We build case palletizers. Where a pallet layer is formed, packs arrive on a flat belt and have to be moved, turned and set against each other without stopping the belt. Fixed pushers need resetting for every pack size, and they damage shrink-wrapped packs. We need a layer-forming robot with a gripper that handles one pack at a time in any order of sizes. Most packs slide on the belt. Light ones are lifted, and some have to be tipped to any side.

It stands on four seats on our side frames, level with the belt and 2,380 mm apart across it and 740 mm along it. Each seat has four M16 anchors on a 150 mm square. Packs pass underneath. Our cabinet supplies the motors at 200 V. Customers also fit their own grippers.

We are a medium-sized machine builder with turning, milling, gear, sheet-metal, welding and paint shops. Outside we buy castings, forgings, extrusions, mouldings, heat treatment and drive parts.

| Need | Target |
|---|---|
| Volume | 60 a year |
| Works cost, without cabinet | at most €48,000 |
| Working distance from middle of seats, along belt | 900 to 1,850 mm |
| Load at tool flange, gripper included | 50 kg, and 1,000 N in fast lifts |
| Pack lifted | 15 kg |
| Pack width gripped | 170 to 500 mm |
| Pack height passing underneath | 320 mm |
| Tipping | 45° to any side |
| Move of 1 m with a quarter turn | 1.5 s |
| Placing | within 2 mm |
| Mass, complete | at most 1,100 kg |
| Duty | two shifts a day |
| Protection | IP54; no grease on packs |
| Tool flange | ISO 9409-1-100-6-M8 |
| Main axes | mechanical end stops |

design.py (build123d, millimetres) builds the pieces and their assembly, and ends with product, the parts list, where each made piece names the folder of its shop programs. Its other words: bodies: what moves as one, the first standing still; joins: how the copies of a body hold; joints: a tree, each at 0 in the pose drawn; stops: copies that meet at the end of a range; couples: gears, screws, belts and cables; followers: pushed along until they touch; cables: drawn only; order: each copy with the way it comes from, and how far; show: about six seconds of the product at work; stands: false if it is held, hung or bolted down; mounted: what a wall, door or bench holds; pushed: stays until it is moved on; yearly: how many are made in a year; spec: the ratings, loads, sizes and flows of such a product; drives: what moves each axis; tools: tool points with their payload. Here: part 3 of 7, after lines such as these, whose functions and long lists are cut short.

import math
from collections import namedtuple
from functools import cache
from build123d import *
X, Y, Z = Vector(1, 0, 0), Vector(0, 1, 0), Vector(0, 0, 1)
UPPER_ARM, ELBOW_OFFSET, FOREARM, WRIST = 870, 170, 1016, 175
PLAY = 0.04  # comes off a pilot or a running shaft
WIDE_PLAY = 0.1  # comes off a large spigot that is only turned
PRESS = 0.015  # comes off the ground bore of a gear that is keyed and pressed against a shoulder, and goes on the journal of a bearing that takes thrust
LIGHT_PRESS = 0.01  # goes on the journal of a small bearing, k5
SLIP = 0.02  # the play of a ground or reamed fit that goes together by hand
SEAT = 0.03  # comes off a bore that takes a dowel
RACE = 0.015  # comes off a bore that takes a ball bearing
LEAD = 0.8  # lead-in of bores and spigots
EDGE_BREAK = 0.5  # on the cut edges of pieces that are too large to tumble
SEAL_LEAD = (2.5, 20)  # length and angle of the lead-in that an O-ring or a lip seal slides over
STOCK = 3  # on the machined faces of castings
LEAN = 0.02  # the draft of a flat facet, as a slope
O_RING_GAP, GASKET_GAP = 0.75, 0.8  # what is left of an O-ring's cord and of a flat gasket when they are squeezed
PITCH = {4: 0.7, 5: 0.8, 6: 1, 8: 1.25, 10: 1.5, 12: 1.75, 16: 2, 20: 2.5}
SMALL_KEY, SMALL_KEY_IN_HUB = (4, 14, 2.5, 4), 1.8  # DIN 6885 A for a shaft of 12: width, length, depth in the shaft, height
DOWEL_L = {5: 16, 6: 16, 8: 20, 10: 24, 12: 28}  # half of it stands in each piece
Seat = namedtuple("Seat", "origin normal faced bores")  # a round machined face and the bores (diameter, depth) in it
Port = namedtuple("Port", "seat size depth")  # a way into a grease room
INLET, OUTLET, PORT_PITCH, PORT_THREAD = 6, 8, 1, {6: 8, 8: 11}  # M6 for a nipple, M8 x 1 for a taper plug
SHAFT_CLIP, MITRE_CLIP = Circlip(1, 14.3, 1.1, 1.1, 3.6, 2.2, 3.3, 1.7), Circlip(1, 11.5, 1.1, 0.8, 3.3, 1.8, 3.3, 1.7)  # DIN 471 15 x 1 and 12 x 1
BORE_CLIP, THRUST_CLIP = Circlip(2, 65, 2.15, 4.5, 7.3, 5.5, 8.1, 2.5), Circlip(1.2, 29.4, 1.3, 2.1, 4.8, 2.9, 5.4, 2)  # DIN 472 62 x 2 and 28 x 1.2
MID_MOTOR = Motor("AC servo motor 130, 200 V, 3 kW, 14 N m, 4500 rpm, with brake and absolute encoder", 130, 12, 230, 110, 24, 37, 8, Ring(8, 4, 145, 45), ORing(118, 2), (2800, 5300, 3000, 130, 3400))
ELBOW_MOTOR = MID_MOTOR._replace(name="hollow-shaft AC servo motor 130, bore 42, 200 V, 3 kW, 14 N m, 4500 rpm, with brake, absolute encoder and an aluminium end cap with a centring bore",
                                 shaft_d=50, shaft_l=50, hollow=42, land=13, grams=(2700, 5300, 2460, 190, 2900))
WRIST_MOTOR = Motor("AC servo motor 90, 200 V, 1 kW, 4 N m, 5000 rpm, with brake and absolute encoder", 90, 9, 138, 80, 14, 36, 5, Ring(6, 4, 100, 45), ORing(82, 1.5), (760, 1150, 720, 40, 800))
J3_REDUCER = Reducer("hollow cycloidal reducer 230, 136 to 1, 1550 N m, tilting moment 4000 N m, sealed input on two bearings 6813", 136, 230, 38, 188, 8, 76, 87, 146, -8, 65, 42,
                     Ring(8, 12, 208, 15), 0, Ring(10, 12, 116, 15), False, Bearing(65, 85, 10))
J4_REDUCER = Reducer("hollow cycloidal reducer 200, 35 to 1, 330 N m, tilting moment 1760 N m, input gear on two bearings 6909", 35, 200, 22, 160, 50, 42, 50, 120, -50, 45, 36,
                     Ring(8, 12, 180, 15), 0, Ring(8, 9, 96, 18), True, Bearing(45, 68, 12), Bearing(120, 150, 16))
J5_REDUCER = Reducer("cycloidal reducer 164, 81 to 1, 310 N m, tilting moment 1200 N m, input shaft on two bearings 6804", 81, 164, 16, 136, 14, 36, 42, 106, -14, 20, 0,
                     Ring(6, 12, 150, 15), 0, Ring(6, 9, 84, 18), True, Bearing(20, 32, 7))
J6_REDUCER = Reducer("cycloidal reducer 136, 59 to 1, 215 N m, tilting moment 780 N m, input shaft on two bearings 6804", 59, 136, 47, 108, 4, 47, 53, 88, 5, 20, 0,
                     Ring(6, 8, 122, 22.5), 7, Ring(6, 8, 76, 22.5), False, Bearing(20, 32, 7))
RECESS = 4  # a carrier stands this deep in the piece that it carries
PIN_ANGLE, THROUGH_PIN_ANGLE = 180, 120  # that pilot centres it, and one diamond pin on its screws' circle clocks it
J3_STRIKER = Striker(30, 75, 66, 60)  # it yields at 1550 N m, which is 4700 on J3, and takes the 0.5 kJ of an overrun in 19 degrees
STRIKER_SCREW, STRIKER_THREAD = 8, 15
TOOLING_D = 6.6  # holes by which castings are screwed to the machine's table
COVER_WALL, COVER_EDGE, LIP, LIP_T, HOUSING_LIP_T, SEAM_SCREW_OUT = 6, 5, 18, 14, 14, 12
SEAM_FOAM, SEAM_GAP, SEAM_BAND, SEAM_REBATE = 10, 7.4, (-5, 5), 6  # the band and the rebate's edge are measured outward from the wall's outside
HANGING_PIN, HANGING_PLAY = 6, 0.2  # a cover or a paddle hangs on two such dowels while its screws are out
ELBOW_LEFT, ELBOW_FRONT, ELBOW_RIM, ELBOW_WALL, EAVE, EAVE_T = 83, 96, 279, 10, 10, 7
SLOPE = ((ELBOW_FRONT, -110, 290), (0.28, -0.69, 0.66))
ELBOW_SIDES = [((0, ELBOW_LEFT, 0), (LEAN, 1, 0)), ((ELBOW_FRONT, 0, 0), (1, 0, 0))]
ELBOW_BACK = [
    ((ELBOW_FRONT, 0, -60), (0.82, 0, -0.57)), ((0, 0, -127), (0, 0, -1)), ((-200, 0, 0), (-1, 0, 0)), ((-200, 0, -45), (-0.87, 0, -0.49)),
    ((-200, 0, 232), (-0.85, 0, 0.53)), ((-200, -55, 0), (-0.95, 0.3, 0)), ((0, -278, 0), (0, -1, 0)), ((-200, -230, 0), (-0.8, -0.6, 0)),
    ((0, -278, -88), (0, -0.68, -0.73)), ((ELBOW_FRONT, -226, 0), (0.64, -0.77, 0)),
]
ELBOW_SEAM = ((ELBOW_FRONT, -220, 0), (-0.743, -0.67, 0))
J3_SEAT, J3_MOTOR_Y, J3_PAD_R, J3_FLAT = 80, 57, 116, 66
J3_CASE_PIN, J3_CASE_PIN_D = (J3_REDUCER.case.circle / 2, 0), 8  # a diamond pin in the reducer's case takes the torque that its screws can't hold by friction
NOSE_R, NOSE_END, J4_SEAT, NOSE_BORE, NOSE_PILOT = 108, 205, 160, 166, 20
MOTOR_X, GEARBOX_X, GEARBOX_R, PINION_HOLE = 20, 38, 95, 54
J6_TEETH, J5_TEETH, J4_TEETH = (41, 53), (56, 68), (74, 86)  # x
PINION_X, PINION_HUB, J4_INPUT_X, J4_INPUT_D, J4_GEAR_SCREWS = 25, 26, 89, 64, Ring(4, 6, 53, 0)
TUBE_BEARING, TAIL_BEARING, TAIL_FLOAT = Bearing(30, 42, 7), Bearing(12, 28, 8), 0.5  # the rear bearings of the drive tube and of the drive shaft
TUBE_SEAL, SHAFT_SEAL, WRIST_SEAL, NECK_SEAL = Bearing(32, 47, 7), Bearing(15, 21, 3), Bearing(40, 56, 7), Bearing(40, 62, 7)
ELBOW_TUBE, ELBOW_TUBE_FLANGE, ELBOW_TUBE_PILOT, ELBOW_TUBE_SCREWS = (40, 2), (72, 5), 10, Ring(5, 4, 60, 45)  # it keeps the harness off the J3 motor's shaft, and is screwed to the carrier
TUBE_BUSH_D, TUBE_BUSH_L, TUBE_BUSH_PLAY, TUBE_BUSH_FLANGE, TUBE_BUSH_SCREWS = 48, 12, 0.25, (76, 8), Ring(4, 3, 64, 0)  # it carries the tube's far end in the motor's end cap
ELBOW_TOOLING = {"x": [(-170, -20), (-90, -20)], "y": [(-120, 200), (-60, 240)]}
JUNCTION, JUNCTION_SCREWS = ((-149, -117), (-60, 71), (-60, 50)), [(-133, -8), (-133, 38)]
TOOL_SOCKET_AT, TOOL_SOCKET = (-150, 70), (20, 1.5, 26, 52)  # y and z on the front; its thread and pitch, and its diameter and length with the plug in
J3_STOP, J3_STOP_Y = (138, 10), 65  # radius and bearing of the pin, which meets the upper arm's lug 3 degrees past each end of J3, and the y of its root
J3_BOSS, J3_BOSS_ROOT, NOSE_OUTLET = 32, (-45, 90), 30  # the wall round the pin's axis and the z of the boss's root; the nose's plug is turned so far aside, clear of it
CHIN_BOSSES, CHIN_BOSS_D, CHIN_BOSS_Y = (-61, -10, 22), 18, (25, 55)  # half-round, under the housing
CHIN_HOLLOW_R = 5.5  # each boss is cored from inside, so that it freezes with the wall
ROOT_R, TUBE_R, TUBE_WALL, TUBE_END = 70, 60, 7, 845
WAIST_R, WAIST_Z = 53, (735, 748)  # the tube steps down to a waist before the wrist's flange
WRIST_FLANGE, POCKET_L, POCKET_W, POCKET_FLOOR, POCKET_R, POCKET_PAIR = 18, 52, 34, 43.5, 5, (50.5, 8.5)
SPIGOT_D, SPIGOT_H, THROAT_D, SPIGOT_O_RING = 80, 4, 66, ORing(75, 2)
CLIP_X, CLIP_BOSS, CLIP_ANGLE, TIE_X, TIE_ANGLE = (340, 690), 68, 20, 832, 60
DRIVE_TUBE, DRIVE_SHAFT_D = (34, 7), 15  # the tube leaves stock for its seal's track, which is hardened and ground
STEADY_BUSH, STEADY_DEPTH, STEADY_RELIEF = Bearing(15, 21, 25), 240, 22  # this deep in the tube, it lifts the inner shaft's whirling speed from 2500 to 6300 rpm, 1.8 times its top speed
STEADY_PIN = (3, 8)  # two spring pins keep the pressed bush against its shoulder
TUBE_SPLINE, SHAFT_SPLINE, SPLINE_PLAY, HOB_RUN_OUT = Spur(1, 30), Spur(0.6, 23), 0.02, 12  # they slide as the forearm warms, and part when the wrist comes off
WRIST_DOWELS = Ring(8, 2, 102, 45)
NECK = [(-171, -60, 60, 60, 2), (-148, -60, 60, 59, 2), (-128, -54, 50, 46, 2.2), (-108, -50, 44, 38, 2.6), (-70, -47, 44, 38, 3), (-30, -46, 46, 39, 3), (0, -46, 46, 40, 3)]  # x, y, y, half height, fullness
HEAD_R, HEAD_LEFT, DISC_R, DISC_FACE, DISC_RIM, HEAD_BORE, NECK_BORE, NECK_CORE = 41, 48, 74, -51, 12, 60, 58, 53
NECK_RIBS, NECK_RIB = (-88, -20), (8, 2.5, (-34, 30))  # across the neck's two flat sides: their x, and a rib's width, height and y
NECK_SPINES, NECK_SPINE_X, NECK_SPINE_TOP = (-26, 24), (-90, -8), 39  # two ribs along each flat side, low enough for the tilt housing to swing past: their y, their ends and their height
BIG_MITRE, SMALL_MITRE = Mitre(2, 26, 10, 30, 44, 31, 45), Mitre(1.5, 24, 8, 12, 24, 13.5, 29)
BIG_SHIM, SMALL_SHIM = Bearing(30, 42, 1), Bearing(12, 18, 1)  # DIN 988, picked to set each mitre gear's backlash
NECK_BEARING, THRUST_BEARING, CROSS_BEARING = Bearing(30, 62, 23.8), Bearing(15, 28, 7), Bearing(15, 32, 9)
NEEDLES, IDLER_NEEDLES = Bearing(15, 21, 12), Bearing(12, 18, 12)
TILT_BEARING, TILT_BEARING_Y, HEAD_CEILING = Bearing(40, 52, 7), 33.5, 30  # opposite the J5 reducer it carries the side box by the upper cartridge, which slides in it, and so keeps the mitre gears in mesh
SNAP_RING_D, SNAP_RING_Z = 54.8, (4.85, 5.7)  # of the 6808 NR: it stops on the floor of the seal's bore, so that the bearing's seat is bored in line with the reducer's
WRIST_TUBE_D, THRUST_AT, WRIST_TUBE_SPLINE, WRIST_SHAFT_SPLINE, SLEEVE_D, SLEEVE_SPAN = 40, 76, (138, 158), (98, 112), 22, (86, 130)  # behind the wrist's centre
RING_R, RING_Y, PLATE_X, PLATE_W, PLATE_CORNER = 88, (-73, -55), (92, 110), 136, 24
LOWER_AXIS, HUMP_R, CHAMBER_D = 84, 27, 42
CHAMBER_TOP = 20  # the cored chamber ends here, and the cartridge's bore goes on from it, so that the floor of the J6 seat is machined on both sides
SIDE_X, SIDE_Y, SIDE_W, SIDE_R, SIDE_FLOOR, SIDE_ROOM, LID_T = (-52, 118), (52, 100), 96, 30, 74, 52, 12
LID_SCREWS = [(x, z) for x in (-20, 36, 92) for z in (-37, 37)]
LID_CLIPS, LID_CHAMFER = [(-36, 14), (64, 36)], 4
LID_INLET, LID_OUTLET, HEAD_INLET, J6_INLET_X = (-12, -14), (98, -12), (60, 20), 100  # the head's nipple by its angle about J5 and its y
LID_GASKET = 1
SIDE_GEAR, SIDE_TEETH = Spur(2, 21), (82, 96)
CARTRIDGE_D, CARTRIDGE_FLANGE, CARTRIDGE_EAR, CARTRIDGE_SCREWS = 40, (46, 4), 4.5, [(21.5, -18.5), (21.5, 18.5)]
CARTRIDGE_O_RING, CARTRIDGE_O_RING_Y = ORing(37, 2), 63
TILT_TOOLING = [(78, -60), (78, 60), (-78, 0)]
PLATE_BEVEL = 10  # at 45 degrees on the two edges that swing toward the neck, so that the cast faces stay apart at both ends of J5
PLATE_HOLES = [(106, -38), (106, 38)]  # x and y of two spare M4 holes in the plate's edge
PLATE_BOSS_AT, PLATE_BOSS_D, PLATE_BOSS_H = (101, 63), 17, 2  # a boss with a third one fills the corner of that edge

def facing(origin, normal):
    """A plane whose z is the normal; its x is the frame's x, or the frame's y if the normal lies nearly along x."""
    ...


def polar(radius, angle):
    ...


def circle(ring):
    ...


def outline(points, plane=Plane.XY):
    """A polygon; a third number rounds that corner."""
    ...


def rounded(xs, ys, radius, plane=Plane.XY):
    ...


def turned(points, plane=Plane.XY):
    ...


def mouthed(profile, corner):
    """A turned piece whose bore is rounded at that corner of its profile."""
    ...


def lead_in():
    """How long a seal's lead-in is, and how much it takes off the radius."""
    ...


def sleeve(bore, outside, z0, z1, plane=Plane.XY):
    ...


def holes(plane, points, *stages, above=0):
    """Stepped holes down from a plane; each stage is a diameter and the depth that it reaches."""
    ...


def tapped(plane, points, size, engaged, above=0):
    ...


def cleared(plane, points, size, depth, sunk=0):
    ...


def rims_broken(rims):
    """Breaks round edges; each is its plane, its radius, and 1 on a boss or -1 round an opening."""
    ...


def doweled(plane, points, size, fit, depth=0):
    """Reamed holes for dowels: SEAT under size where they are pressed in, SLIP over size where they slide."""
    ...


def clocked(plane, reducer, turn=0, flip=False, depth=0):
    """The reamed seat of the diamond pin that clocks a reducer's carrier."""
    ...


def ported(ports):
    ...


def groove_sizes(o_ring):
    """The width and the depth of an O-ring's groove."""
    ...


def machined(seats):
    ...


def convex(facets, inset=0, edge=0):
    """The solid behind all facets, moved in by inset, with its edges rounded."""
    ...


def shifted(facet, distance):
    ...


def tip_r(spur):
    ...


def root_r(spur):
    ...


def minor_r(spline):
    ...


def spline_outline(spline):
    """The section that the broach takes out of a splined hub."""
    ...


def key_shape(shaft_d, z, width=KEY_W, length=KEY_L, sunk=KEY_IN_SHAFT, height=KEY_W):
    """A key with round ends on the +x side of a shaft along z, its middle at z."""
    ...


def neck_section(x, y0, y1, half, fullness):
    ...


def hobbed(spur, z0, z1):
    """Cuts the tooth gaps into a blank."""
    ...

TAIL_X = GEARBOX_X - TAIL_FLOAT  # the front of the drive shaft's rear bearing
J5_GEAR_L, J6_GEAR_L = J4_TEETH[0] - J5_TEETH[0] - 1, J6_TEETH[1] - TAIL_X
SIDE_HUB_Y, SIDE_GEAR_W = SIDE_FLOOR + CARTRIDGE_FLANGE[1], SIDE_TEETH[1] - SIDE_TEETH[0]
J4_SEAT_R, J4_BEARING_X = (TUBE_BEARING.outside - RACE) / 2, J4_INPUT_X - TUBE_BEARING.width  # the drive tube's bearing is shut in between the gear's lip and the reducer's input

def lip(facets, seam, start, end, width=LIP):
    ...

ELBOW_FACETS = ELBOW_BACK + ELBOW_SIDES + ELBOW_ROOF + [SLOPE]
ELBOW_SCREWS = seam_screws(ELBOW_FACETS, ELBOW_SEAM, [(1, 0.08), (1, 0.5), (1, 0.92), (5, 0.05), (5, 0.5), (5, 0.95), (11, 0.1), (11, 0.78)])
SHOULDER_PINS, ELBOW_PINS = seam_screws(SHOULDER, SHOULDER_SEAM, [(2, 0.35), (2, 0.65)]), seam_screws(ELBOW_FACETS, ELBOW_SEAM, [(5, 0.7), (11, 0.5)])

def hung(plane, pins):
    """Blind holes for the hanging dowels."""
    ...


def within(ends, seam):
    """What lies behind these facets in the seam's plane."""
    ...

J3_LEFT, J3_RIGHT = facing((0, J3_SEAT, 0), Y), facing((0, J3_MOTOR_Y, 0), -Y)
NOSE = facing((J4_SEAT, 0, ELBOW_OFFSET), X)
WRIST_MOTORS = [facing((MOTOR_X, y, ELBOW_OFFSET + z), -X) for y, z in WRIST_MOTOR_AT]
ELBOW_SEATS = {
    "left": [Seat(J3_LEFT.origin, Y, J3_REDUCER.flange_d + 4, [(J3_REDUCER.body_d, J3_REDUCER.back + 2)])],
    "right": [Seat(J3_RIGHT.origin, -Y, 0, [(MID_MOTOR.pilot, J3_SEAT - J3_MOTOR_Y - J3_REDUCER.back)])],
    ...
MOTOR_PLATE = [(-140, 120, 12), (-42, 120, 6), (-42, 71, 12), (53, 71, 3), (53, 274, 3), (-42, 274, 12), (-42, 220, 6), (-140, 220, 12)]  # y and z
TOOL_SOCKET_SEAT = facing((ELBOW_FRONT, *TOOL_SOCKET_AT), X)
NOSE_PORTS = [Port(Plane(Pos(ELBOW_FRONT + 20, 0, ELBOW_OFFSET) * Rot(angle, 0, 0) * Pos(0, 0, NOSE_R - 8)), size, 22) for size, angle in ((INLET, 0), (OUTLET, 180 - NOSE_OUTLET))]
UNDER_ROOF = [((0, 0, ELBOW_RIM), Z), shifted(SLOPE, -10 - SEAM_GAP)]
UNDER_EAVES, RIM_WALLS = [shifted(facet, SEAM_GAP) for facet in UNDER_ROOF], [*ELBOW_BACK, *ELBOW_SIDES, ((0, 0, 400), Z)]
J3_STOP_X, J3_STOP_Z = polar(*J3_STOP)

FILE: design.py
J3_STOP_SEAT = Seat((J3_STOP_X, J3_STOP_Y, J3_STOP_Z), Y, 0, [(J3_STRIKER.d, J3_STRIKER.seated + 1)])  # it goes through, so that a bent pin can be driven out
J3_STOP_SCREW = facing((J3_STOP_X + J3_BOSS, J3_STOP_Y - J3_STRIKER.screw_at, J3_STOP_Z), X)


def j3_boss():
    """It carries the stop's pin, on the housing's front under the nose."""
    (low, high), tip = J3_BOSS_ROOT, J3_STOP_X + J3_BOSS
    side = [(ELBOW_FRONT - 6, low), (tip, J3_STOP_Z - J3_BOSS + 8, 12), (tip, J3_STOP_Z + J3_BOSS - 8, 12), (ELBOW_FRONT - 6, high)]
    cored = sleeve(0, J3_STRIKER.d - 2 * STOCK, -J3_STRIKER.seated, 0, facing(J3_STOP_SEAT.origin, Y))
    return Solid.extrude(outline(side, facing((0, J3_STOP_Y, 0), -Y)), -Y * J3_STRIKER.seated).cut(cored)


@cache
def elbow_housing_casting():
    fore = ELBOW_SEAM
    with BuildPart() as housing:
        add(convex(ELBOW_FACETS, edge=COVER_EDGE))
        add(lip(ELBOW_FACETS, ELBOW_SEAM, -HOUSING_LIP_T, 0))
        add(convex(ELBOW_BACK + [ELBOW_SIDES[1], ((0, JUNCTION[1][1] + ELBOW_WALL, 0), Y), ((0, 0, 400), Z)], ELBOW_WALL), mode=Mode.SUBTRACT)
        add(turned([(0, J3_MOTOR_Y + 3), (J3_PAD_R - 4, J3_MOTOR_Y + 3, 2), (J3_PAD_R, J3_SEAT - 2), (0, J3_SEAT - 2)], facing((0, 0, 0), Y)).intersect(convex(ELBOW_FACETS, 3)))
        extrude(rounded((-J3_FLAT, J3_FLAT), (-J3_FLAT, J3_FLAT), 20, J3_RIGHT.offset(STOCK)), -10)
        add(Solid.make_box(ELBOW_FRONT - MOTOR_X - 8, 25, 194, Plane((MOTOR_X + 4, 50, 80))))
        extrude(outline(MOTOR_PLATE, facing((MOTOR_X - STOCK, 0, 0), X)), ELBOW_FRONT - MOTOR_X)
        add(turned([(0, MOTOR_X + 4), (GEARBOX_R, MOTOR_X + 4, 6), (GEARBOX_R, ELBOW_FRONT - 4), (0, ELBOW_FRONT - 4)], facing((0, 0, ELBOW_OFFSET), X)))
        add(convex([*UNDER_ROOF, fore]), mode=Mode.INTERSECT)
        add(turned([(0, ELBOW_FRONT - 8), (NOSE_R - 8, ELBOW_FRONT - 8, 1), (NOSE_R - 8, J4_SEAT - 26), (NOSE_R + 1, J4_SEAT - 14), (NOSE_R, NOSE_END, 2), (0, NOSE_END)], facing((0, 0, ELBOW_OFFSET), X)))
        add(turned([(0, -30), (J3_PAD_R + 2, -30), (J3_PAD_R, 0), (0, 0)], facing((0, J3_SEAT + STOCK, 0), Y)).cut(convex([((0, J3_MOTOR_Y + 3, 0), Y)])).cut(convex(ELBOW_FACETS, 3)))
        add(j3_boss())
        chin = ELBOW_BACK[1][0][2]
        add([turned([(0, CHIN_BOSS_Y[0]), (CHIN_BOSS_D / 2, CHIN_BOSS_Y[0], 3), (CHIN_BOSS_D / 2, CHIN_BOSS_Y[1], 3), (0, CHIN_BOSS_Y[1])], facing((x, 0, chin), Y)) for x in CHIN_BOSSES])
        add(list(elbow_rooms()), mode=Mode.SUBTRACT)
    return housing.part


@cache
def elbow_rooms(prints=30):
    pilot, ring = J4_REDUCER.body_d / 2 - STOCK, J4_REDUCER.flange_d / 2 + 3
    gears = outline([(0, GEARBOX_X), (NOSE_BORE / 2, GEARBOX_X, 3), (NOSE_BORE / 2, J4_SEAT - NOSE_PILOT - 4), (pilot, J4_SEAT - NOSE_PILOT), (pilot, J4_SEAT + STOCK), (ring, J4_SEAT + STOCK),
                     (ring, NOSE_END + prints), (0, NOSE_END + prints)], Plane.XZ)
    hollow = [(0, CHIN_BOSS_Y[0]), *[(CHIN_HOLLOW_R, y, 3) for y in CHIN_BOSS_Y], (0, CHIN_BOSS_Y[1])]
    return (facing((0, 0, ELBOW_OFFSET), X) * Solid.revolve(gears, 360, Axis.Z), sleeve(0, MID_MOTOR.pilot - 2 * STOCK, J3_MOTOR_Y - 10, J3_SEAT + prints, facing((0, 0, 0), Y)),
            *[turned(hollow, facing((x, 0, ELBOW_BACK[1][0][2] + ELBOW_WALL), Y)) for x in CHIN_BOSSES])


ELBOW_MOUTHS = [  # where the seam's threaded holes come out of the lip, and the tooling holes out of the walls
    *[(facing(facing(*ELBOW_SEAM).from_local_coords((x, y, -HOUSING_LIP_T)), -Vector(ELBOW_SEAM[1])), (6 - PITCH[6]) / 2, -1) for x, y in ELBOW_SCREWS],
    *[(facing((x, ELBOW_LEFT - LEAN * x, z), Y), TOOLING_D / 2, -1) for x, z in ELBOW_TOOLING["y"]], *[(facing((ELBOW_FRONT, y, z), X), TOOLING_D / 2, -1) for y, z in ELBOW_TOOLING["x"]],
]


def make_elbow_housing():
    with BuildPart() as housing:
        add(elbow_housing_casting())
        machined([*sum(ELBOW_SEATS.values(), []), J3_STOP_SEAT])
        extrude(rounded((-J3_FLAT - 1, J3_FLAT + 1), (-J3_FLAT - 1, J3_FLAT + 1), 2, J3_RIGHT), STOCK + 1, mode=Mode.SUBTRACT)
        extrude(rounded((-142, 55), (70, 275), 1, facing((MOTOR_X, 0, 0), X)), -STOCK - 1, mode=Mode.SUBTRACT)
        tapped(J3_LEFT, circle(J3_REDUCER.case), 8, 12)
        doweled(J3_LEFT, [J3_CASE_PIN], J3_CASE_PIN_D, -SEAT, DOWEL_L[J3_CASE_PIN_D] - J3_CASE_PIN_D)
        holes(J3_RIGHT, circle(MID_MOTOR.screws), (8, J3_SEAT - J3_MOTOR_Y - J3_REDUCER.back))
        tapped(NOSE, circle(J4_REDUCER.case), 8, 13)
        for plane in WRIST_MOTORS:
            tapped(plane, circle(WRIST_MOTOR.screws), 6, 11)
        tapped(facing(*ELBOW_SEAM), ELBOW_SCREWS, 6, 11)
        doweled(facing(*ELBOW_SEAM), ELBOW_PINS, HANGING_PIN, -SEAT)
        front = facing((ELBOW_FRONT, 0, 0), X)
        holes(TOOL_SOCKET_SEAT, [(0, 0)], (TOOL_SOCKET[0], ELBOW_WALL))
        cleared(J3_STOP_SCREW, [(0, 0)], STRIKER_SCREW, J3_BOSS)
        ported(NOSE_PORTS)
        holes(front, ELBOW_TOOLING["x"], (TOOLING_D, ELBOW_WALL))
        holes(facing((0, ELBOW_LEFT + 10, 0), Y), [(x, -z) for x, z in ELBOW_TOOLING["y"]], (TOOLING_D, 30))
        cleared(facing((0, ELBOW_LEFT + 5, 0), Y), [(x, -z) for x, z in JUNCTION_SCREWS], 6, 20, sunk=5)
        rims_broken(ELBOW_MOUTHS)
    return housing.part


@cache
def elbow_cover_casting():
    eaves = [*ELBOW_BACK[2:], *[shifted(side, EAVE) for side in ELBOW_SIDES], ((0, 0, ELBOW_RIM + SEAM_GAP + EAVE_T), Z), shifted(SLOPE, 1), shifted(ELBOW_SEAM, LIP_T), ((0, 0, 150), -Z)]
    with BuildPart() as cover:
        add(convex(ELBOW_FACETS, edge=COVER_EDGE))
        add(convex(eaves, -0.5, 2))
        add(lip(ELBOW_FACETS, ELBOW_SEAM, 0, LIP_T).intersect(convex([shifted(facet, COVER_WALL) for facet in UNDER_EAVES])))
        add(convex(ELBOW_FACETS, COVER_WALL).cut(convex([ELBOW_SEAM]).cut(convex(RIM_WALLS, ELBOW_WALL))), mode=Mode.SUBTRACT)  # over the rim its wall is as thick as the housing's
        add(convex([*UNDER_EAVES, ELBOW_SEAM]), mode=Mode.SUBTRACT)
        add(lip(ELBOW_FACETS, ELBOW_SEAM, -1, SEAM_GAP, SEAM_REBATE).intersect(Solid.extrude(within(UNDER_EAVES, ELBOW_SEAM), facing(*ELBOW_SEAM).z_dir * LIP_T)), mode=Mode.SUBTRACT)
    return cover.part


def make_elbow_cover():
    with BuildPart() as cover:
        add(elbow_cover_casting())
        cleared(facing(*ELBOW_SEAM).offset(LIP_T), ELBOW_SCREWS, 6, LIP_T)
        hung(facing(*ELBOW_SEAM).reverse(), [(x, -y) for x, y in ELBOW_PINS])
    return cover.part

# The tube and its bush are built along z, which is the elbow's y
J3_FACE, J3_MOTOR_END, ELBOW_BORE = J3_SEAT + J3_REDUCER.out, J3_MOTOR_Y - ELBOW_MOTOR.length, ELBOW_TUBE[0] - 2 * ELBOW_TUBE[1]
TUBE_MOUTH, BUSH_MOUTH = (ELBOW_BORE / 2, J3_FACE + ELBOW_TUBE_FLANGE[1]), (ELBOW_BORE / 2 - 0.25, J3_MOTOR_END - TUBE_BUSH_FLANGE[1])
ELBOW_TUBE_PROFILE = [
    (ELBOW_BORE / 2, J3_MOTOR_END + 1, 0.5), (ELBOW_TUBE[0] / 2, J3_MOTOR_END + 1, LEAD), (ELBOW_TUBE[0] / 2, J3_FACE - ELBOW_TUBE_PILOT), ((J3_REDUCER.bore - PLAY) / 2, J3_FACE - ELBOW_TUBE_PILOT, 0.5),
    ((J3_REDUCER.bore - PLAY) / 2, J3_FACE), (ELBOW_TUBE_FLANGE[0] / 2, J3_FACE, 0.4), (ELBOW_TUBE_FLANGE[0] / 2, TUBE_MOUTH[1], 0.4), TUBE_MOUTH]
TUBE_BUSH = [
    BUSH_MOUTH, (TUBE_BUSH_FLANGE[0] / 2, BUSH_MOUTH[1], 0.5), (TUBE_BUSH_FLANGE[0] / 2, J3_MOTOR_END, 0.5), ((TUBE_BUSH_D - PLAY) / 2, J3_MOTOR_END), ((TUBE_BUSH_D - PLAY) / 2, J3_MOTOR_END + TUBE_BUSH_L, LEAD),
    ((ELBOW_TUBE[0] + TUBE_BUSH_PLAY) / 2, J3_MOTOR_END + TUBE_BUSH_L, 1), ((ELBOW_TUBE[0] + TUBE_BUSH_PLAY) / 2, J3_MOTOR_END), (BUSH_MOUTH[0], J3_MOTOR_END, 0.5)]


def make_elbow_tube():
    with BuildPart() as tube:
        add(mouthed(ELBOW_TUBE_PROFILE, TUBE_MOUTH))
        cleared(Plane.XY.offset(TUBE_MOUTH[1]), circle(ELBOW_TUBE_SCREWS), ELBOW_TUBE_SCREWS.size, ELBOW_TUBE_FLANGE[1])
    return tube.part


def make_tube_bush():
    """It turns with the elbow, as the trunks' loose turn does, and lets them twist in its rounded mouth."""
    with BuildPart() as bush:
        add(mouthed(TUBE_BUSH, BUSH_MOUTH))
        cleared(Plane.XY.offset(J3_MOTOR_END), circle(TUBE_BUSH_SCREWS), TUBE_BUSH_SCREWS.size, TUBE_BUSH_FLANGE[1])
    return bush.part


# Forearm: built along z, with z the distance from the J3 axis and its four screw pockets on x and y

FOREARM_START = J4_SEAT + J4_REDUCER.out - RECESS
POCKET_Z = (TUBE_END - WRIST_FLANGE - POCKET_L, TUBE_END - WRIST_FLANGE)
POCKET_SCREWS = [(Rot(0, 0, 90 * k) * Pos(POCKET_PAIR[0], side * POCKET_PAIR[1])).position for k in range(4) for side in (-1, 1)]
POCKET_SCREWS = [(p.X, p.Y) for p in POCKET_SCREWS]
FOREARM_SEATS = {
    "root": [Seat((0, 0, FOREARM_START), -Z, 2 * ROOT_R + 6, [(J4_REDUCER.carrier_d, RECESS), (TUBE_SEAL.outside, RECESS + TUBE_SEAL.width + 0.5)])],
    "end": [Seat((0, 0, TUBE_END), Z, 2 * TUBE_R + 10, [(SPIGOT_D, SPIGOT_H + O_RING_GAP * SPIGOT_O_RING.cord)])],
}
CLIP_SEATS = [Rot(0, 0, 45 - CLIP_ANGLE) * facing((CLIP_BOSS, 0, x), X).location for x in CLIP_X]


@cache
def forearm_room(prints=50):
    inner, start = TUBE_R - TUBE_WALL, FOREARM_START + 36
    return Solid.revolve(outline([(0, FOREARM_START - prints), (20, FOREARM_START - prints), (20, start - 6), (inner + 3, start + 8, 10), (inner, start + 160), (inner, WAIST_Z[0] - 16, 20),
                                  (THROAT_D / 2, POCKET_Z[0] - 12, 20), (THROAT_D / 2, TUBE_END + prints), (0, TUBE_END + prints)], Plane.XZ), 360, Axis.Z)


@cache
def forearm_casting():
    start, end = FOREARM_START - STOCK - 1, TUBE_END + STOCK + 1
    with BuildPart() as arm:
        revolve(outline([(0, start), (ROOT_R, start), (ROOT_R, NOSE_END + 10, 12), (TUBE_R + 4, NOSE_END + 22, 20), (TUBE_R, start + 200), (TUBE_R, WAIST_Z[0], 6), (WAIST_R, WAIST_Z[1], 10),
                         (WAIST_R, POCKET_Z[0] - 12, 10), (TUBE_R + 2, POCKET_Z[0] + 14, 20), (TUBE_R + 2, end), (0, end)], Plane.XZ), Axis.Z)
        add(convex([((0, 0, z), (*polar(side * LEAN, 45 - CLIP_ANGLE), way)) for side in (-1, 1) for z, way in ((start, -1), (end, 1))]), mode=Mode.INTERSECT)
        for seat in CLIP_SEATS:
            add(turned([(0, -14), (13, -14), (10, 0), (0, 0)], Plane(seat)))
        add(forearm_room(), mode=Mode.SUBTRACT)
    return arm.part


def make_forearm():
    with BuildPart() as arm:
        add(forearm_casting())
        machined(FOREARM_SEATS["root"] + FOREARM_SEATS["end"])
        for k in range(4):
            floor = Plane(Rot(0, 0, 90 * k) * facing((POCKET_FLOOR, 0, 0), X).location)
            extrude(rounded((-POCKET_W / 2, POCKET_W / 2), POCKET_Z, POCKET_R, floor), 25, mode=Mode.SUBTRACT)
            chamfer(arm.edges(Select.NEW), EDGE_BREAK)
        cleared(Plane.XY.offset(TUBE_END), POCKET_SCREWS, 6, WRIST_FLANGE + 1)
        doweled(Plane.XY.offset(TUBE_END), circle(WRIST_DOWELS), WRIST_DOWELS.size, SLIP)
        root = facing((0, 0, FOREARM_START + RECESS), -Z)
        tapped(root, carrier_screws(J4_REDUCER, FOREARM_TURN, flip=True), 8, 17)
        clocked(root, J4_REDUCER, FOREARM_TURN, flip=True)
        for seat in CLIP_SEATS:
            tapped(Plane(seat), [(0, 0)], 5, 8.5)
    return arm.part


FOREARM_TURN = 45  # the pockets lie on the diagonals


def carrier_screws(reducer, turn=0, flip=False):
    """A ring of threads, or three through holes in each of the carrier's three posts."""
    ring = reducer.carrier
    angles = [60 + 120 * post + ring.start * k for post in range(3) for k in (-1, 0, 1)] if reducer.through else [ring.start + 360 * k / ring.count for k in range(ring.count)]
    return [polar(ring.circle / 2, (a - turn) * (-1 if flip else 1)) for a in angles]


def pin_angle(reducer):
    return THROUGH_PIN_ANGLE if reducer.through else PIN_ANGLE


def carrier_pin(reducer, turn=0, flip=False):
    """The place of a diamond pin of the screws' size, on their circle."""
    return polar(reducer.carrier.circle / 2, (pin_angle(reducer) - turn) * (-1 if flip else 1))


# The two shafts in the forearm, along z from the J3 axis. They end in splines, and carry no thrust


def run_out(spline, z, way):
    """The groove beside a spline in which its hob runs out: diameter, from, to."""
    return round(2 * root_r(spline) - 0.3, 1), *sorted((z, z + way * HOB_RUN_OUT))


def necked(*grooves):
    add([sleeve(d, d + 10, a, b) for d, a, b in grooves], mode=Mode.SUBTRACT)


TUBE_TEETH = (FOREARM - WRIST_TUBE_SPLINE[1], FOREARM - WRIST_TUBE_SPLINE[0] + 2)
SHAFT_TEETH = (FOREARM - SLEEVE_SPAN[1], FOREARM - WRIST_SHAFT_SPLINE[1] - TAIL_FLOAT)
TUBE_Z, SHAFT_Z = (J5_TEETH[0], TUBE_TEETH[1]), (TAIL_X - TAIL_BEARING.width, SHAFT_TEETH[1])
TUBE_NECK, SHAFT_NECK = run_out(TUBE_SPLINE, TUBE_TEETH[0], -1), run_out(SHAFT_SPLINE, SHAFT_TEETH[0], -1)
TUBE_KEY, SHAFT_KEY = TUBE_Z[0] + 10, (TAIL_X + J6_TEETH[1]) / 2
SEAL_TRACK, BUSH_Z, SHAFT_SEAL_DEPTH = (FOREARM_START, FOREARM_START + 20), TUBE_Z[1] - STEADY_DEPTH, SHAFT_SEAL.width + 0.5
TUBE_BORE, TRACK_END, BUSH_END = DRIVE_TUBE[0] - 2 * DRIVE_TUBE[1], SEAL_TRACK[1] + 4, BUSH_Z + STEADY_BUSH.width
STEADY_PINS = [facing((side * DRIVE_TUBE[0] / 2, 0, BUSH_END + STEADY_PIN[0] / 2 + 0.3), X * side) for side in (-1, 1)]
DRIVE_TUBE_PROFILE = [
    (SHAFT_SEAL.outside / 2, TUBE_Z[0], 0.4), (TUBE_BEARING.bore / 2, TUBE_Z[0], LEAD), (TUBE_BEARING.bore / 2, J4_INPUT_X), (TUBE_SEAL.bore / 2, J4_INPUT_X, 0.4), (TUBE_SEAL.bore / 2, TRACK_END),
    (DRIVE_TUBE[0] / 2, TRACK_END + 1), (DRIVE_TUBE[0] / 2, TUBE_NECK[1] - 1), (tip_r(TUBE_SPLINE), TUBE_NECK[1]), (tip_r(TUBE_SPLINE), TUBE_Z[1], 1),
    (STEADY_RELIEF / 2, TUBE_Z[1], LEAD), (STEADY_RELIEF / 2, BUSH_END + 6), (STEADY_BUSH.outside / 2, BUSH_END + 5), (STEADY_BUSH.outside / 2, BUSH_Z), (TUBE_BORE / 2, BUSH_Z),
    (TUBE_BORE / 2, TUBE_Z[0] + SHAFT_SEAL_DEPTH), (SHAFT_SEAL.outside / 2, TUBE_Z[0] + SHAFT_SEAL_DEPTH)]
SHAFT_TRACK_END, STEADY_JOURNAL = TUBE_Z[0] + 2 * SHAFT_SEAL_DEPTH, DRIVE_SHAFT_D - PLAY  # past its seal's track the shaft has running play in the steady bush, whose bore closes as it is pressed in
DRIVE_SHAFT = [(0, SHAFT_Z[0]), (TAIL_BEARING.bore / 2, SHAFT_Z[0], 0.5), (TAIL_BEARING.bore / 2, J6_TEETH[1]), (DRIVE_SHAFT_D / 2, J6_TEETH[1]), (DRIVE_SHAFT_D / 2, SHAFT_TRACK_END),
               (STEADY_JOURNAL / 2, SHAFT_TRACK_END), (STEADY_JOURNAL / 2, SHAFT_Z[1], LEAD), (0, SHAFT_Z[1])]


def make_drive_tube():
    with BuildPart() as tube:
        add(turned(DRIVE_TUBE_PROFILE))
        necked(TUBE_NECK)
        hobbed(TUBE_SPLINE, *TUBE_TEETH)
        add(key_shape(TUBE_BEARING.bore, TUBE_KEY), mode=Mode.SUBTRACT)
        for seat in STEADY_PINS:
            holes(seat, [(0, 0)], STEADY_PIN)
    return tube.part


def make_drive_shaft():
    with BuildPart() as shaft:
        add(turned(DRIVE_SHAFT))
        necked(SHAFT_NECK)
        hobbed(SHAFT_SPLINE, *SHAFT_TEETH)
        add(key_shape(TAIL_BEARING.bore, SHAFT_KEY, *SMALL_KEY), mode=Mode.SUBTRACT)
    return shaft.part


GEAR_SPACER_X = J5_TEETH[0] + J5_GEAR_L
GEAR_SPACER = [((TUBE_BEARING.bore + WIDE_PLAY) / 2, GEAR_SPACER_X, 0.3), (17.5, GEAR_SPACER_X, 0.3), (17.5, J4_BEARING_X, 0.3), ((TUBE_BEARING.bore + WIDE_PLAY) / 2, J4_BEARING_X, 0.3)]


def make_gear_spacer():
    return revolved(GEAR_SPACER)


# The wrist's own two shafts, along z backward from its centre. The neck bearing takes the large mitre gear's thrust, and the thrust bearing inside the tube the small one's

BIG_SHOULDER, SMALL_SHOULDER = BIG_MITRE.back + BIG_SHIM.width, SMALL_MITRE.back + SMALL_SHIM.width
NECK_CLIP, THRUST_END, NEEDLE_END = BIG_SHOULDER + NECK_BEARING.width, THRUST_AT + THRUST_BEARING.width, BIG_MITRE.front + NEEDLES.width + SHAFT_SEAL.width + 1
NECK_SEAL_AT = NECK_CLIP + BORE_CLIP.slot + 0.5  # this lip seal, and one behind the needle bearing, keep the head's grease out of the forearm
BIG_KEY_AT, SMALL_KEY_AT = (BIG_MITRE.front + BIG_MITRE.back) / 2 + 0.5, (SMALL_MITRE.front + SMALL_MITRE.back) / 2 + 0.25
MITRE_GROOVE = (MITRE_CLIP.groove, SMALL_MITRE.front - MITRE_CLIP.slot, SMALL_MITRE.front)
MITRE_END = MITRE_GROOVE[1] - MITRE_CLIP.edge - 0.3
MITRE_SEAT = [(0, MITRE_END), (SMALL_MITRE.bore / 2, MITRE_END, 0.3), (SMALL_MITRE.bore / 2, SMALL_SHOULDER)]
NEEDLE_SEAT_R, THRUST_SEAT_R = (NEEDLES.outside - RACE) / 2, (THRUST_BEARING.outside + SLIP) / 2
NECK_JOURNAL, THRUST_JOURNAL = NECK_BEARING.bore + PRESS, THRUST_BEARING.bore + LIGHT_PRESS
WRIST_TUBE = [
    (NEEDLE_SEAT_R, BIG_MITRE.front, 0.4), (NECK_JOURNAL / 2, BIG_MITRE.front, 0.5), (NECK_JOURNAL / 2, NECK_CLIP), (WRIST_TUBE_D / 2, NECK_CLIP, 0.5),
    (WRIST_TUBE_D / 2, WRIST_TUBE_SPLINE[1] - SEAL_LEAD[0]), (WRIST_TUBE_D / 2 - lead_in()[1], WRIST_TUBE_SPLINE[1]),
    (minor_r(TUBE_SPLINE), WRIST_TUBE_SPLINE[1], 2), (minor_r(TUBE_SPLINE), THRUST_END + 5), (THRUST_SEAT_R, THRUST_END + 4), (THRUST_SEAT_R, THRUST_AT), (12.5, THRUST_AT), (12.5, THRUST_AT - 3),
    (9.5, THRUST_AT - 3), (9.5, NEEDLE_END), (NEEDLE_SEAT_R, NEEDLE_END)]
WRIST_TUBE_GROOVES = [(THRUST_CLIP.groove, THRUST_END, THRUST_END + THRUST_CLIP.slot), (2 * tip_r(TUBE_SPLINE) + 1, WRIST_TUBE_SPLINE[0] - 6, WRIST_TUBE_SPLINE[0])]  # for the circlip, and for the spline cutter's chips
WRIST_SHAFT = [*MITRE_SEAT, (DRIVE_SHAFT_D / 2, SMALL_SHOULDER, 0.4), (DRIVE_SHAFT_D / 2, THRUST_AT), (THRUST_JOURNAL / 2, THRUST_AT), (THRUST_JOURNAL / 2, THRUST_END),
               (8.5, THRUST_END), (8.5, SLEEVE_SPAN[0]), (DRIVE_SHAFT_D / 2, SLEEVE_SPAN[0]), (DRIVE_SHAFT_D / 2, WRIST_SHAFT_SPLINE[1], LEAD), (0, WRIST_SHAFT_SPLINE[1])]
WRIST_SHAFT_GROOVES = [MITRE_GROOVE, (SHAFT_CLIP.groove, THRUST_AT - SHAFT_CLIP.slot, THRUST_AT), run_out(SHAFT_SPLINE, WRIST_SHAFT_SPLINE[0], -1)]
SPLINE_SLEEVE = [(minor_r(SHAFT_SPLINE), SLEEVE_SPAN[0], 0.5), (SLEEVE_D / 2, SLEEVE_SPAN[0], 0.5), (SLEEVE_D / 2, SLEEVE_SPAN[1], 0.5), (minor_r(SHAFT_SPLINE), SLEEVE_SPAN[1], 1.5)]


def splined(spline, z0, z1):
    extrude(outline(spline_outline(spline), Plane.XY.offset(z0)), z1 - z0, mode=Mode.SUBTRACT)


def make_wrist_tube():
    with BuildPart() as tube:
        add(turned(WRIST_TUBE))
        add([sleeve(0, *groove) for groove in WRIST_TUBE_GROOVES], mode=Mode.SUBTRACT)
        splined(TUBE_SPLINE, *WRIST_TUBE_SPLINE)
        add(key_shape(BIG_MITRE.bore, BIG_KEY_AT), mode=Mode.SUBTRACT)
    return tube.part


def make_wrist_shaft():
    with BuildPart() as shaft:
        add(turned(WRIST_SHAFT))
        necked(*WRIST_SHAFT_GROOVES)
        hobbed(SHAFT_SPLINE, *WRIST_SHAFT_SPLINE)
        add(key_shape(SMALL_MITRE.bore, SMALL_KEY_AT, *SMALL_KEY), mode=Mode.SUBTRACT)
    return shaft.part


def make_spline_sleeve():
    with BuildPart() as coupling:
        add(turned(SPLINE_SLEEVE))
        splined(SHAFT_SPLINE, *SLEEVE_SPAN)
    return coupling.part


# Wrist

NECK_START, NECK_MOUTH = TUBE_END - FOREARM, math.ceil(NECK_SEAL_AT + NECK_SEAL.width + SEAL_LEAD[0])
J5_CARRIER = facing((0, DISC_FACE + RECESS, 0), -Y)
NECK_SCREWS, NECK_DOWELS = ([tuple((Rot(0, 0, FOREARM_TURN) * Pos(p)).position)[:2] for p in points] for points in (POCKET_SCREWS, circle(WRIST_DOWELS)))
WRIST_SEATS = {
    "rear": [Seat((NECK_START, 0, 0), -X, 0, [(THROAT_D, -NECK_START - NECK_MOUTH), (NECK_BEARING.outside - RACE, -NECK_START - BIG_SHOULDER), (NECK_BORE, -NECK_START - 22)])],
    "right": [Seat((0, DISC_FACE, 0), -Y, 2 * DISC_R + 4, [(J5_REDUCER.carrier_d, RECESS)]),
              Seat((0, HEAD_CEILING - 1, 0), -Y, 0, [(TILT_BEARING.outside - RACE, TILT_BEARING_Y + TILT_BEARING.width - HEAD_CEILING)])],
    "left": [Seat((0, HEAD_LEFT, 0), Y, 2 * HEAD_R + 4, [(WRIST_SEAL.outside, HEAD_LEFT - TILT_BEARING_Y - SNAP_RING_Z[0])])],
}
HEAD_PORT = Port(Plane(Rot(0, -HEAD_INLET[0], 0) * facing((HEAD_R - 0.2, HEAD_INLET[1], 0), X).location), INLET, HEAD_R - HEAD_BORE / 2 + 1)


def lead_cone(bore, mouth):
    """The lead-in of a bore that takes a seal; the mouth's plane looks out of the bore."""
    length, drop = lead_in()
    add(turned([(0, 0), (bore / 2 + drop, 0), (bore / 2, -length), (0, -length)], mouth), mode=Mode.SUBTRACT)


@cache
def wrist_room(prints=30):
    with BuildPart() as room:
        add(turned([(0, NECK_START - prints), (THROAT_D / 2 - 2, NECK_START - prints), (THROAT_D / 2 - 2, -88), (NECK_CORE / 2, -80), (NECK_CORE / 2, -4), (0, -4)], facing((0, 0, 0), X)))
        add(turned([(0, DISC_FACE - prints), (HEAD_BORE / 2, DISC_FACE - prints), (HEAD_BORE / 2, HEAD_CEILING, 3), (23, HEAD_CEILING), (23, HEAD_LEFT + prints), (0, HEAD_LEFT + prints)], facing((0, 0, 0), Y)))
    return room.part


def neck_rib(x, side):
    width, height, ys = NECK_RIB
    top = side * (min(NECK, key=lambda row: abs(row[0] - x))[3] + height)
    return convex([((0, 0, top), Z * side), ((0, 0, top - 12 * side), -Z * side), *[((x + way * width / 2, 0, top), (way, 0, 0.3 * side)) for way in (-1, 1)],
                   *[((0, y - 6 * way, top), (0, way, 0.6 * side)) for y, way in zip(ys, (-1, 1))]])


def neck_spine(y, side):
    top = side * NECK_SPINE_TOP
    return convex([((0, 0, top), Z * side), ((0, 0, top - 10 * side), -Z * side), *[((0, y + way * NECK_RIB[0] / 2, top), (0, way, 0.3 * side)) for way in (-1, 1)],
                   *[((x, 0, top), (way, 0, 2 * side)) for x, way in zip(NECK_SPINE_X, (-1, 1))]])


@cache
def wrist_housing_casting():
    back = DISC_FACE - STOCK
    with BuildPart() as housing:
        add(Solid.make_loft([neck_section(*row) for row in NECK]))
        add([neck_rib(x, side) for x in NECK_RIBS for side in (-1, 1)])
        add([neck_spine(y, side) for y in NECK_SPINES for side in (-1, 1)])
        rear = NECK_START - SPIGOT_H - STOCK
        flange = turned([(0, rear), (TUBE_R + 2, rear), (TUBE_R + 2, NECK_START + 18), (TUBE_R - 6, NECK_START + 26), (0, NECK_START + 26)], facing((0, 0, 0), X))
        add(flange.intersect(convex([((rear, 0, 0), (-1, 0, side * LEAN)) for side in (-1, 1)])))
        head = outline([(0, back), (DISC_R, back), (DISC_R, DISC_FACE + DISC_RIM, 3), (HEAD_R + 6, DISC_FACE + 25, 8), (HEAD_R, DISC_FACE + 36, 10), (HEAD_R, HEAD_LEFT + STOCK), (0, HEAD_LEFT + STOCK)], Plane.XZ)
        drawn = convex([((0, y, 0), (0, way, side * LEAN)) for side in (-1, 1) for y, way in ((back, -1), (HEAD_LEFT + STOCK, 1))])
        add((facing((0, 0, 0), Y) * Solid.revolve(head, 360, Axis.Z)).intersect(drawn))
        add(wrist_room(), mode=Mode.SUBTRACT)
    return housing.part


def make_wrist_housing():
    rear = facing((NECK_START, 0, 0), -X)
    with BuildPart() as housing:
        add(wrist_housing_casting())
        add(turned([(0, SPIGOT_H), ((SPIGOT_D - WIDE_PLAY) / 2, SPIGOT_H, 0.5), ((SPIGOT_D - WIDE_PLAY) / 2, 0), (TUBE_R + 10, 0), (TUBE_R + 10, 12), (0, 12)], rear), mode=Mode.SUBTRACT)
        machined(sum(WRIST_SEATS.values(), []))
        add(sleeve(0, BORE_CLIP.groove, NECK_CLIP, NECK_CLIP + BORE_CLIP.slot, facing((0, 0, 0), -X)), mode=Mode.SUBTRACT)
        lead_cone(NECK_BEARING.outside - RACE, facing((-NECK_MOUTH, 0, 0), -X))
        ported([HEAD_PORT])
        tapped(rear, NECK_SCREWS, 6, 12)
        doweled(rear, NECK_DOWELS, WRIST_DOWELS.size, -SEAT)
        tapped(J5_CARRIER, carrier_screws(J5_REDUCER), 6, 10)
        clocked(J5_CARRIER, J5_REDUCER, flip=True)
    return housing.part


J5_SEAT, J6_SEAT = facing((0, RING_Y[0], 0), -Y), facing((PLATE_X[1], 0, 0), X)
SIDE_TOP, PLATE_EDGE = facing((0, SIDE_Y[1], 0), Y), facing((0, 0, -PLATE_W / 2 - 2), -Z)
PLATE_BOSS = facing((*PLATE_BOSS_AT, PLATE_EDGE.origin.Z - PLATE_BOSS_H), -Z)
TILT_SEATS = {
    "right": [Seat(J5_SEAT.origin, -Y, 2 * RING_R + 84, [(J5_REDUCER.body_d, RING_Y[1] - RING_Y[0] + 2)])],
    "front": [Seat(J6_SEAT.origin, X, J6_REDUCER.flange_d + 1, [(J6_REDUCER.body_d, J6_REDUCER.back + 0.5), (CHAMBER_D, PLATE_X[1] - PLATE_X[0])])],
    "left": [Seat((x, SIDE_FLOOR, 0), Y, 0, [(CARTRIDGE_D, depth)]) for x, depth in ((0, SIDE_FLOOR - SIDE_Y[0] + 2), (LOWER_AXIS, SIDE_FLOOR - CHAMBER_TOP + 1))],
}
IDLER_PIN, IDLER_PIN_SUNK = (12, 40), 15
J6_PORT = Port(facing((J6_INLET_X, RING_Y[0], 0), -Y), INLET, -RING_Y[0] - CHAMBER_D / 2 + 4)
LID_PORTS = [Port(facing((*point, LID_T), Z), size, LID_T) for point, size in ((LID_INLET, INLET), (LID_OUTLET, OUTLET))]


def side_room(inset=0):
    radius = SIDE_ROOM / 2 - inset
    with BuildSketch(facing((LOWER_AXIS / 2, SIDE_FLOOR + inset, 0), Y)) as slot:
        SlotCenterToCenter(LOWER_AXIS, 2 * radius)
    return Solid.extrude(slot.sketch.face(), Y * (SIDE_Y[1] - SIDE_FLOOR + 25))


@cache
def tilt_rooms(prints=25):
    with BuildPart() as room:
        add(side_room(2))
        add(sleeve(0, CARTRIDGE_D - 5, 0, SIDE_FLOOR + 5, facing((LOWER_AXIS, 0, 0), Y)))
        add(turned([(0, -20), (CHAMBER_D / 2, -20, 4), (CHAMBER_D / 2, CHAMBER_TOP), (0, CHAMBER_TOP)], facing((LOWER_AXIS, 0, 0), Y)))
        add(sleeve(0, CHAMBER_D - 3, LOWER_AXIS, PLATE_X[1] + prints, facing((0, 0, 0), X)))
    return room.part, sleeve(0, J5_REDUCER.body_d - 2 * STOCK, RING_Y[0] - prints, RING_Y[1] + prints, facing((0, 0, 0), Y))


@cache
def tilt_housing_casting():
    half, (top, under) = PLATE_W / 2, PLATE_X
    with BuildPart() as ring:
        tangent = math.degrees(math.atan2(half, under) + math.acos(RING_R / math.hypot(half, under)))
        with BuildSketch(facing((0, RING_Y[0] - 6, 0), -Y)):
            with BuildLine():
                arc = CenterArc((0, 0), RING_R, tangent, 360 - 2 * tangent)
                Polyline(arc @ 1, (under, -half), (under, half), arc @ 0)
            make_face()
        extrude(amount=-30)
        add(convex([((0, y, 0), (0, way, side * LEAN)) for side in (-1, 1) for y, way in ((RING_Y[0] - STOCK - 1, -1), (RING_Y[1] + 1, 1))] + [((under - 2, 0, 0), X)]), mode=Mode.INTERSECT)
    with BuildPart() as box:
        extrude(rounded(SIDE_X, (-SIDE_W / 2, SIDE_W / 2), SIDE_R, facing((0, SIDE_Y[0] - 2, 0), Y)), SIDE_Y[1] - SIDE_Y[0] + 8)
        add(convex([(point, Vector(way) + Z * side * LEAN) for side in (-1, 1) for point, way in (((0, SIDE_Y[0], 0), -Y), ((0, SIDE_Y[1] + STOCK, 0), Y), ((SIDE_X[0], 0, 0), -X), ((SIDE_X[1], 0, 0), X))]),
            mode=Mode.INTERSECT)
    with BuildPart() as housing:
        extrude(rounded((RING_Y[0] + 2, half + 3), (-half - 2, half + 2), PLATE_CORNER - 12, facing((top - 4, 0, 0), X)), under - top + 10)
        add(convex([(point, Vector(way) + Z * side * LEAN) for side in (-1, 1) for point, way in (((top - 1, 0, 0), -X), ((under + STOCK, 0, 0), X), ((0, RING_Y[0] + 2, 0), -Y), ((0, half + 3, 0), Y))]
                   + [((top + PLATE_BEVEL, 0, side * (half + 2)), (-1, 0, side)) for side in (-1, 1)]), mode=Mode.INTERSECT)
        add([ring.part, box.part])
        add(turned([(0, -half), (PLATE_BOSS_D / 2 + 1.5, -half), (PLATE_BOSS_D / 2, 0, 1), (0, 0)], PLATE_BOSS))
        add(turned([(0, -26), (HUMP_R, -25, 5), (HUMP_R, SIDE_Y[0] + 4), (0, SIDE_Y[0] + 4)], facing((LOWER_AXIS, 0, 0), Y)))
        add(list(tilt_rooms()), mode=Mode.SUBTRACT)
    return housing.part


def make_tilt_housing():
    with BuildPart() as housing:
        add(tilt_housing_casting())
        split(bisect_by=SIDE_TOP, keep=Keep.BOTTOM)
        add(side_room(), mode=Mode.SUBTRACT)
        machined(sum(TILT_SEATS.values(), []))
        for seat in TILT_SEATS["left"]:
            lead_cone(CARTRIDGE_D, facing(seat.origin, Y))
        ported([J6_PORT])
        holes(J5_SEAT, circle(J5_REDUCER.case), (6, RING_Y[1] - RING_Y[0] + 2))
        tapped(J6_SEAT, circle(J6_REDUCER.case), 6, 10)
        tapped(SIDE_TOP, LID_SCREWS, 5, 10)
        tapped(PLATE_EDGE, [(x, -y) for x, y in PLATE_HOLES], 4, 6)
        tapped(PLATE_BOSS, [(0, 0)], 4, 6)
        holes(J5_SEAT, TILT_TOOLING, (TOOLING_D, 24), above=5)
        holes(facing((LOWER_AXIS / 2, SIDE_FLOOR, 0), Y), [(0, 0)], (IDLER_PIN[0] - SEAT, IDLER_PIN_SUNK))
        tapped(facing((LOWER_AXIS / 2, SIDE_FLOOR, 0), Y), [(side * (LOWER_AXIS / 2 - x), y) for side in (-1, 1) for x, y in CARTRIDGE_SCREWS], 4, 8)
    return housing.part


def make_side_lid():
    with BuildPart() as lid:
        extrude(rounded((SIDE_X[0] + 1, SIDE_X[1] - 1), (-SIDE_W / 2, SIDE_W / 2), SIDE_R), LID_T)
        chamfer(lid.edges().group_by(Axis.Z)[-1], LID_CHAMFER)
        cleared(Plane.XY.offset(LID_T), LID_SCREWS, 5, LID_T, sunk=6)
        holes(Plane.XY.offset(LID_T), LID_CLIPS, (5, LID_T))
        ported(LID_PORTS)
    return lid.part


def make_lid_gasket():
    with BuildPart() as strip:
        with BuildSketch():
            add(rounded((SIDE_X[0] + 1, SIDE_X[1] - 1), (-SIDE_W / 2, SIDE_W / 2), SIDE_R))
            with Locations((LOWER_AXIS / 2, 0)):
                SlotCenterToCenter(LOWER_AXIS, SIDE_ROOM + 1, mode=Mode.SUBTRACT)
        extrude(amount=LID_GASKET)
        cleared(Plane.XY.offset(LID_GASKET), LID_SCREWS, 5, LID_GASKET)
    return strip.part


CARTRIDGE_L, CARTRIDGE_OUT, CARTRIDGE_IN = SIDE_HUB_Y - SMALL_SHOULDER, (CARTRIDGE_D - SLIP) / 2, (CROSS_BEARING.outside - RACE) / 2
CARTRIDGE_SEAT, CARTRIDGE_RIM = CARTRIDGE_L - CARTRIDGE_FLANGE[1], math.ceil(math.hypot(*CARTRIDGE_SCREWS[0]) + CARTRIDGE_EAR + 0.5)

CARTRIDGE = [(CARTRIDGE_IN, 0, 0.5), (CARTRIDGE_OUT, 0, 1), (CARTRIDGE_OUT, CARTRIDGE_SEAT), (CARTRIDGE_RIM, CARTRIDGE_SEAT), (CARTRIDGE_RIM, CARTRIDGE_L), (CARTRIDGE_IN, CARTRIDGE_L, 0.5),
             (CARTRIDGE_IN, CARTRIDGE_L - CROSS_BEARING.width), (14, CARTRIDGE_L - CROSS_BEARING.width), (14, CROSS_BEARING.width), (CARTRIDGE_IN, CROSS_BEARING.width)]
CARTRIDGE_GROOVE = (CARTRIDGE_O_RING.bore, *[CARTRIDGE_O_RING_Y - SMALL_SHOULDER + side * groove_sizes(CARTRIDGE_O_RING)[0] / 2 for side in (-1, 1)])


def cartridge_flange():
    half, ears = CARTRIDGE_FLANGE[0] / 2, CARTRIDGE_SCREWS[0][0] + CARTRIDGE_EAR
    return outline([(-half, -half, half - 1), (ears, -half, CARTRIDGE_EAR), (ears, half, CARTRIDGE_EAR), (-half, half, half - 1)])


def make_cartridge():
    with BuildPart() as cartridge:
        add(turned(CARTRIDGE))
        extrude(cartridge_flange(), CARTRIDGE_L, mode=Mode.INTERSECT)
        necked(CARTRIDGE_GROOVE)
        cleared(Plane.XY.offset(CARTRIDGE_L), CARTRIDGE_SCREWS, 4, CARTRIDGE_FLANGE[1])
    return cartridge.part


CROSS_COLLAR = (SMALL_SHOULDER + CROSS_BEARING.width, SIDE_HUB_Y - CROSS_BEARING.width)
CROSS_KEY, CROSS_END = sum(SIDE_TEETH) / 2, SIDE_TEETH[1] + SHAFT_CLIP.slot + SHAFT_CLIP.edge
CROSS_GROOVES = [MITRE_GROOVE, (SHAFT_CLIP.groove, SIDE_TEETH[1], SIDE_TEETH[1] + SHAFT_CLIP.slot)]
CROSS_SHAFT = [*MITRE_SEAT, (CROSS_BEARING.bore / 2, SMALL_SHOULDER, 0.4), (CROSS_BEARING.bore / 2, CROSS_COLLAR[0]), (9.5, CROSS_COLLAR[0]), (9.5, CROSS_COLLAR[1]),
               (CROSS_BEARING.bore / 2, CROSS_COLLAR[1]), (CROSS_BEARING.bore / 2, CROSS_END, 0.3), (0, CROSS_END)]


def make_cross_shaft():
    with BuildPart() as shaft:
        add(turned(CROSS_SHAFT))
        necked(*CROSS_GROOVES)
        add([key_shape(SMALL_MITRE.bore, SMALL_KEY_AT, *SMALL_KEY), key_shape(CROSS_BEARING.bore, CROSS_KEY)], mode=Mode.SUBTRACT)
    return shaft.part


COVER_R = J5_REDUCER.flange_d / 2
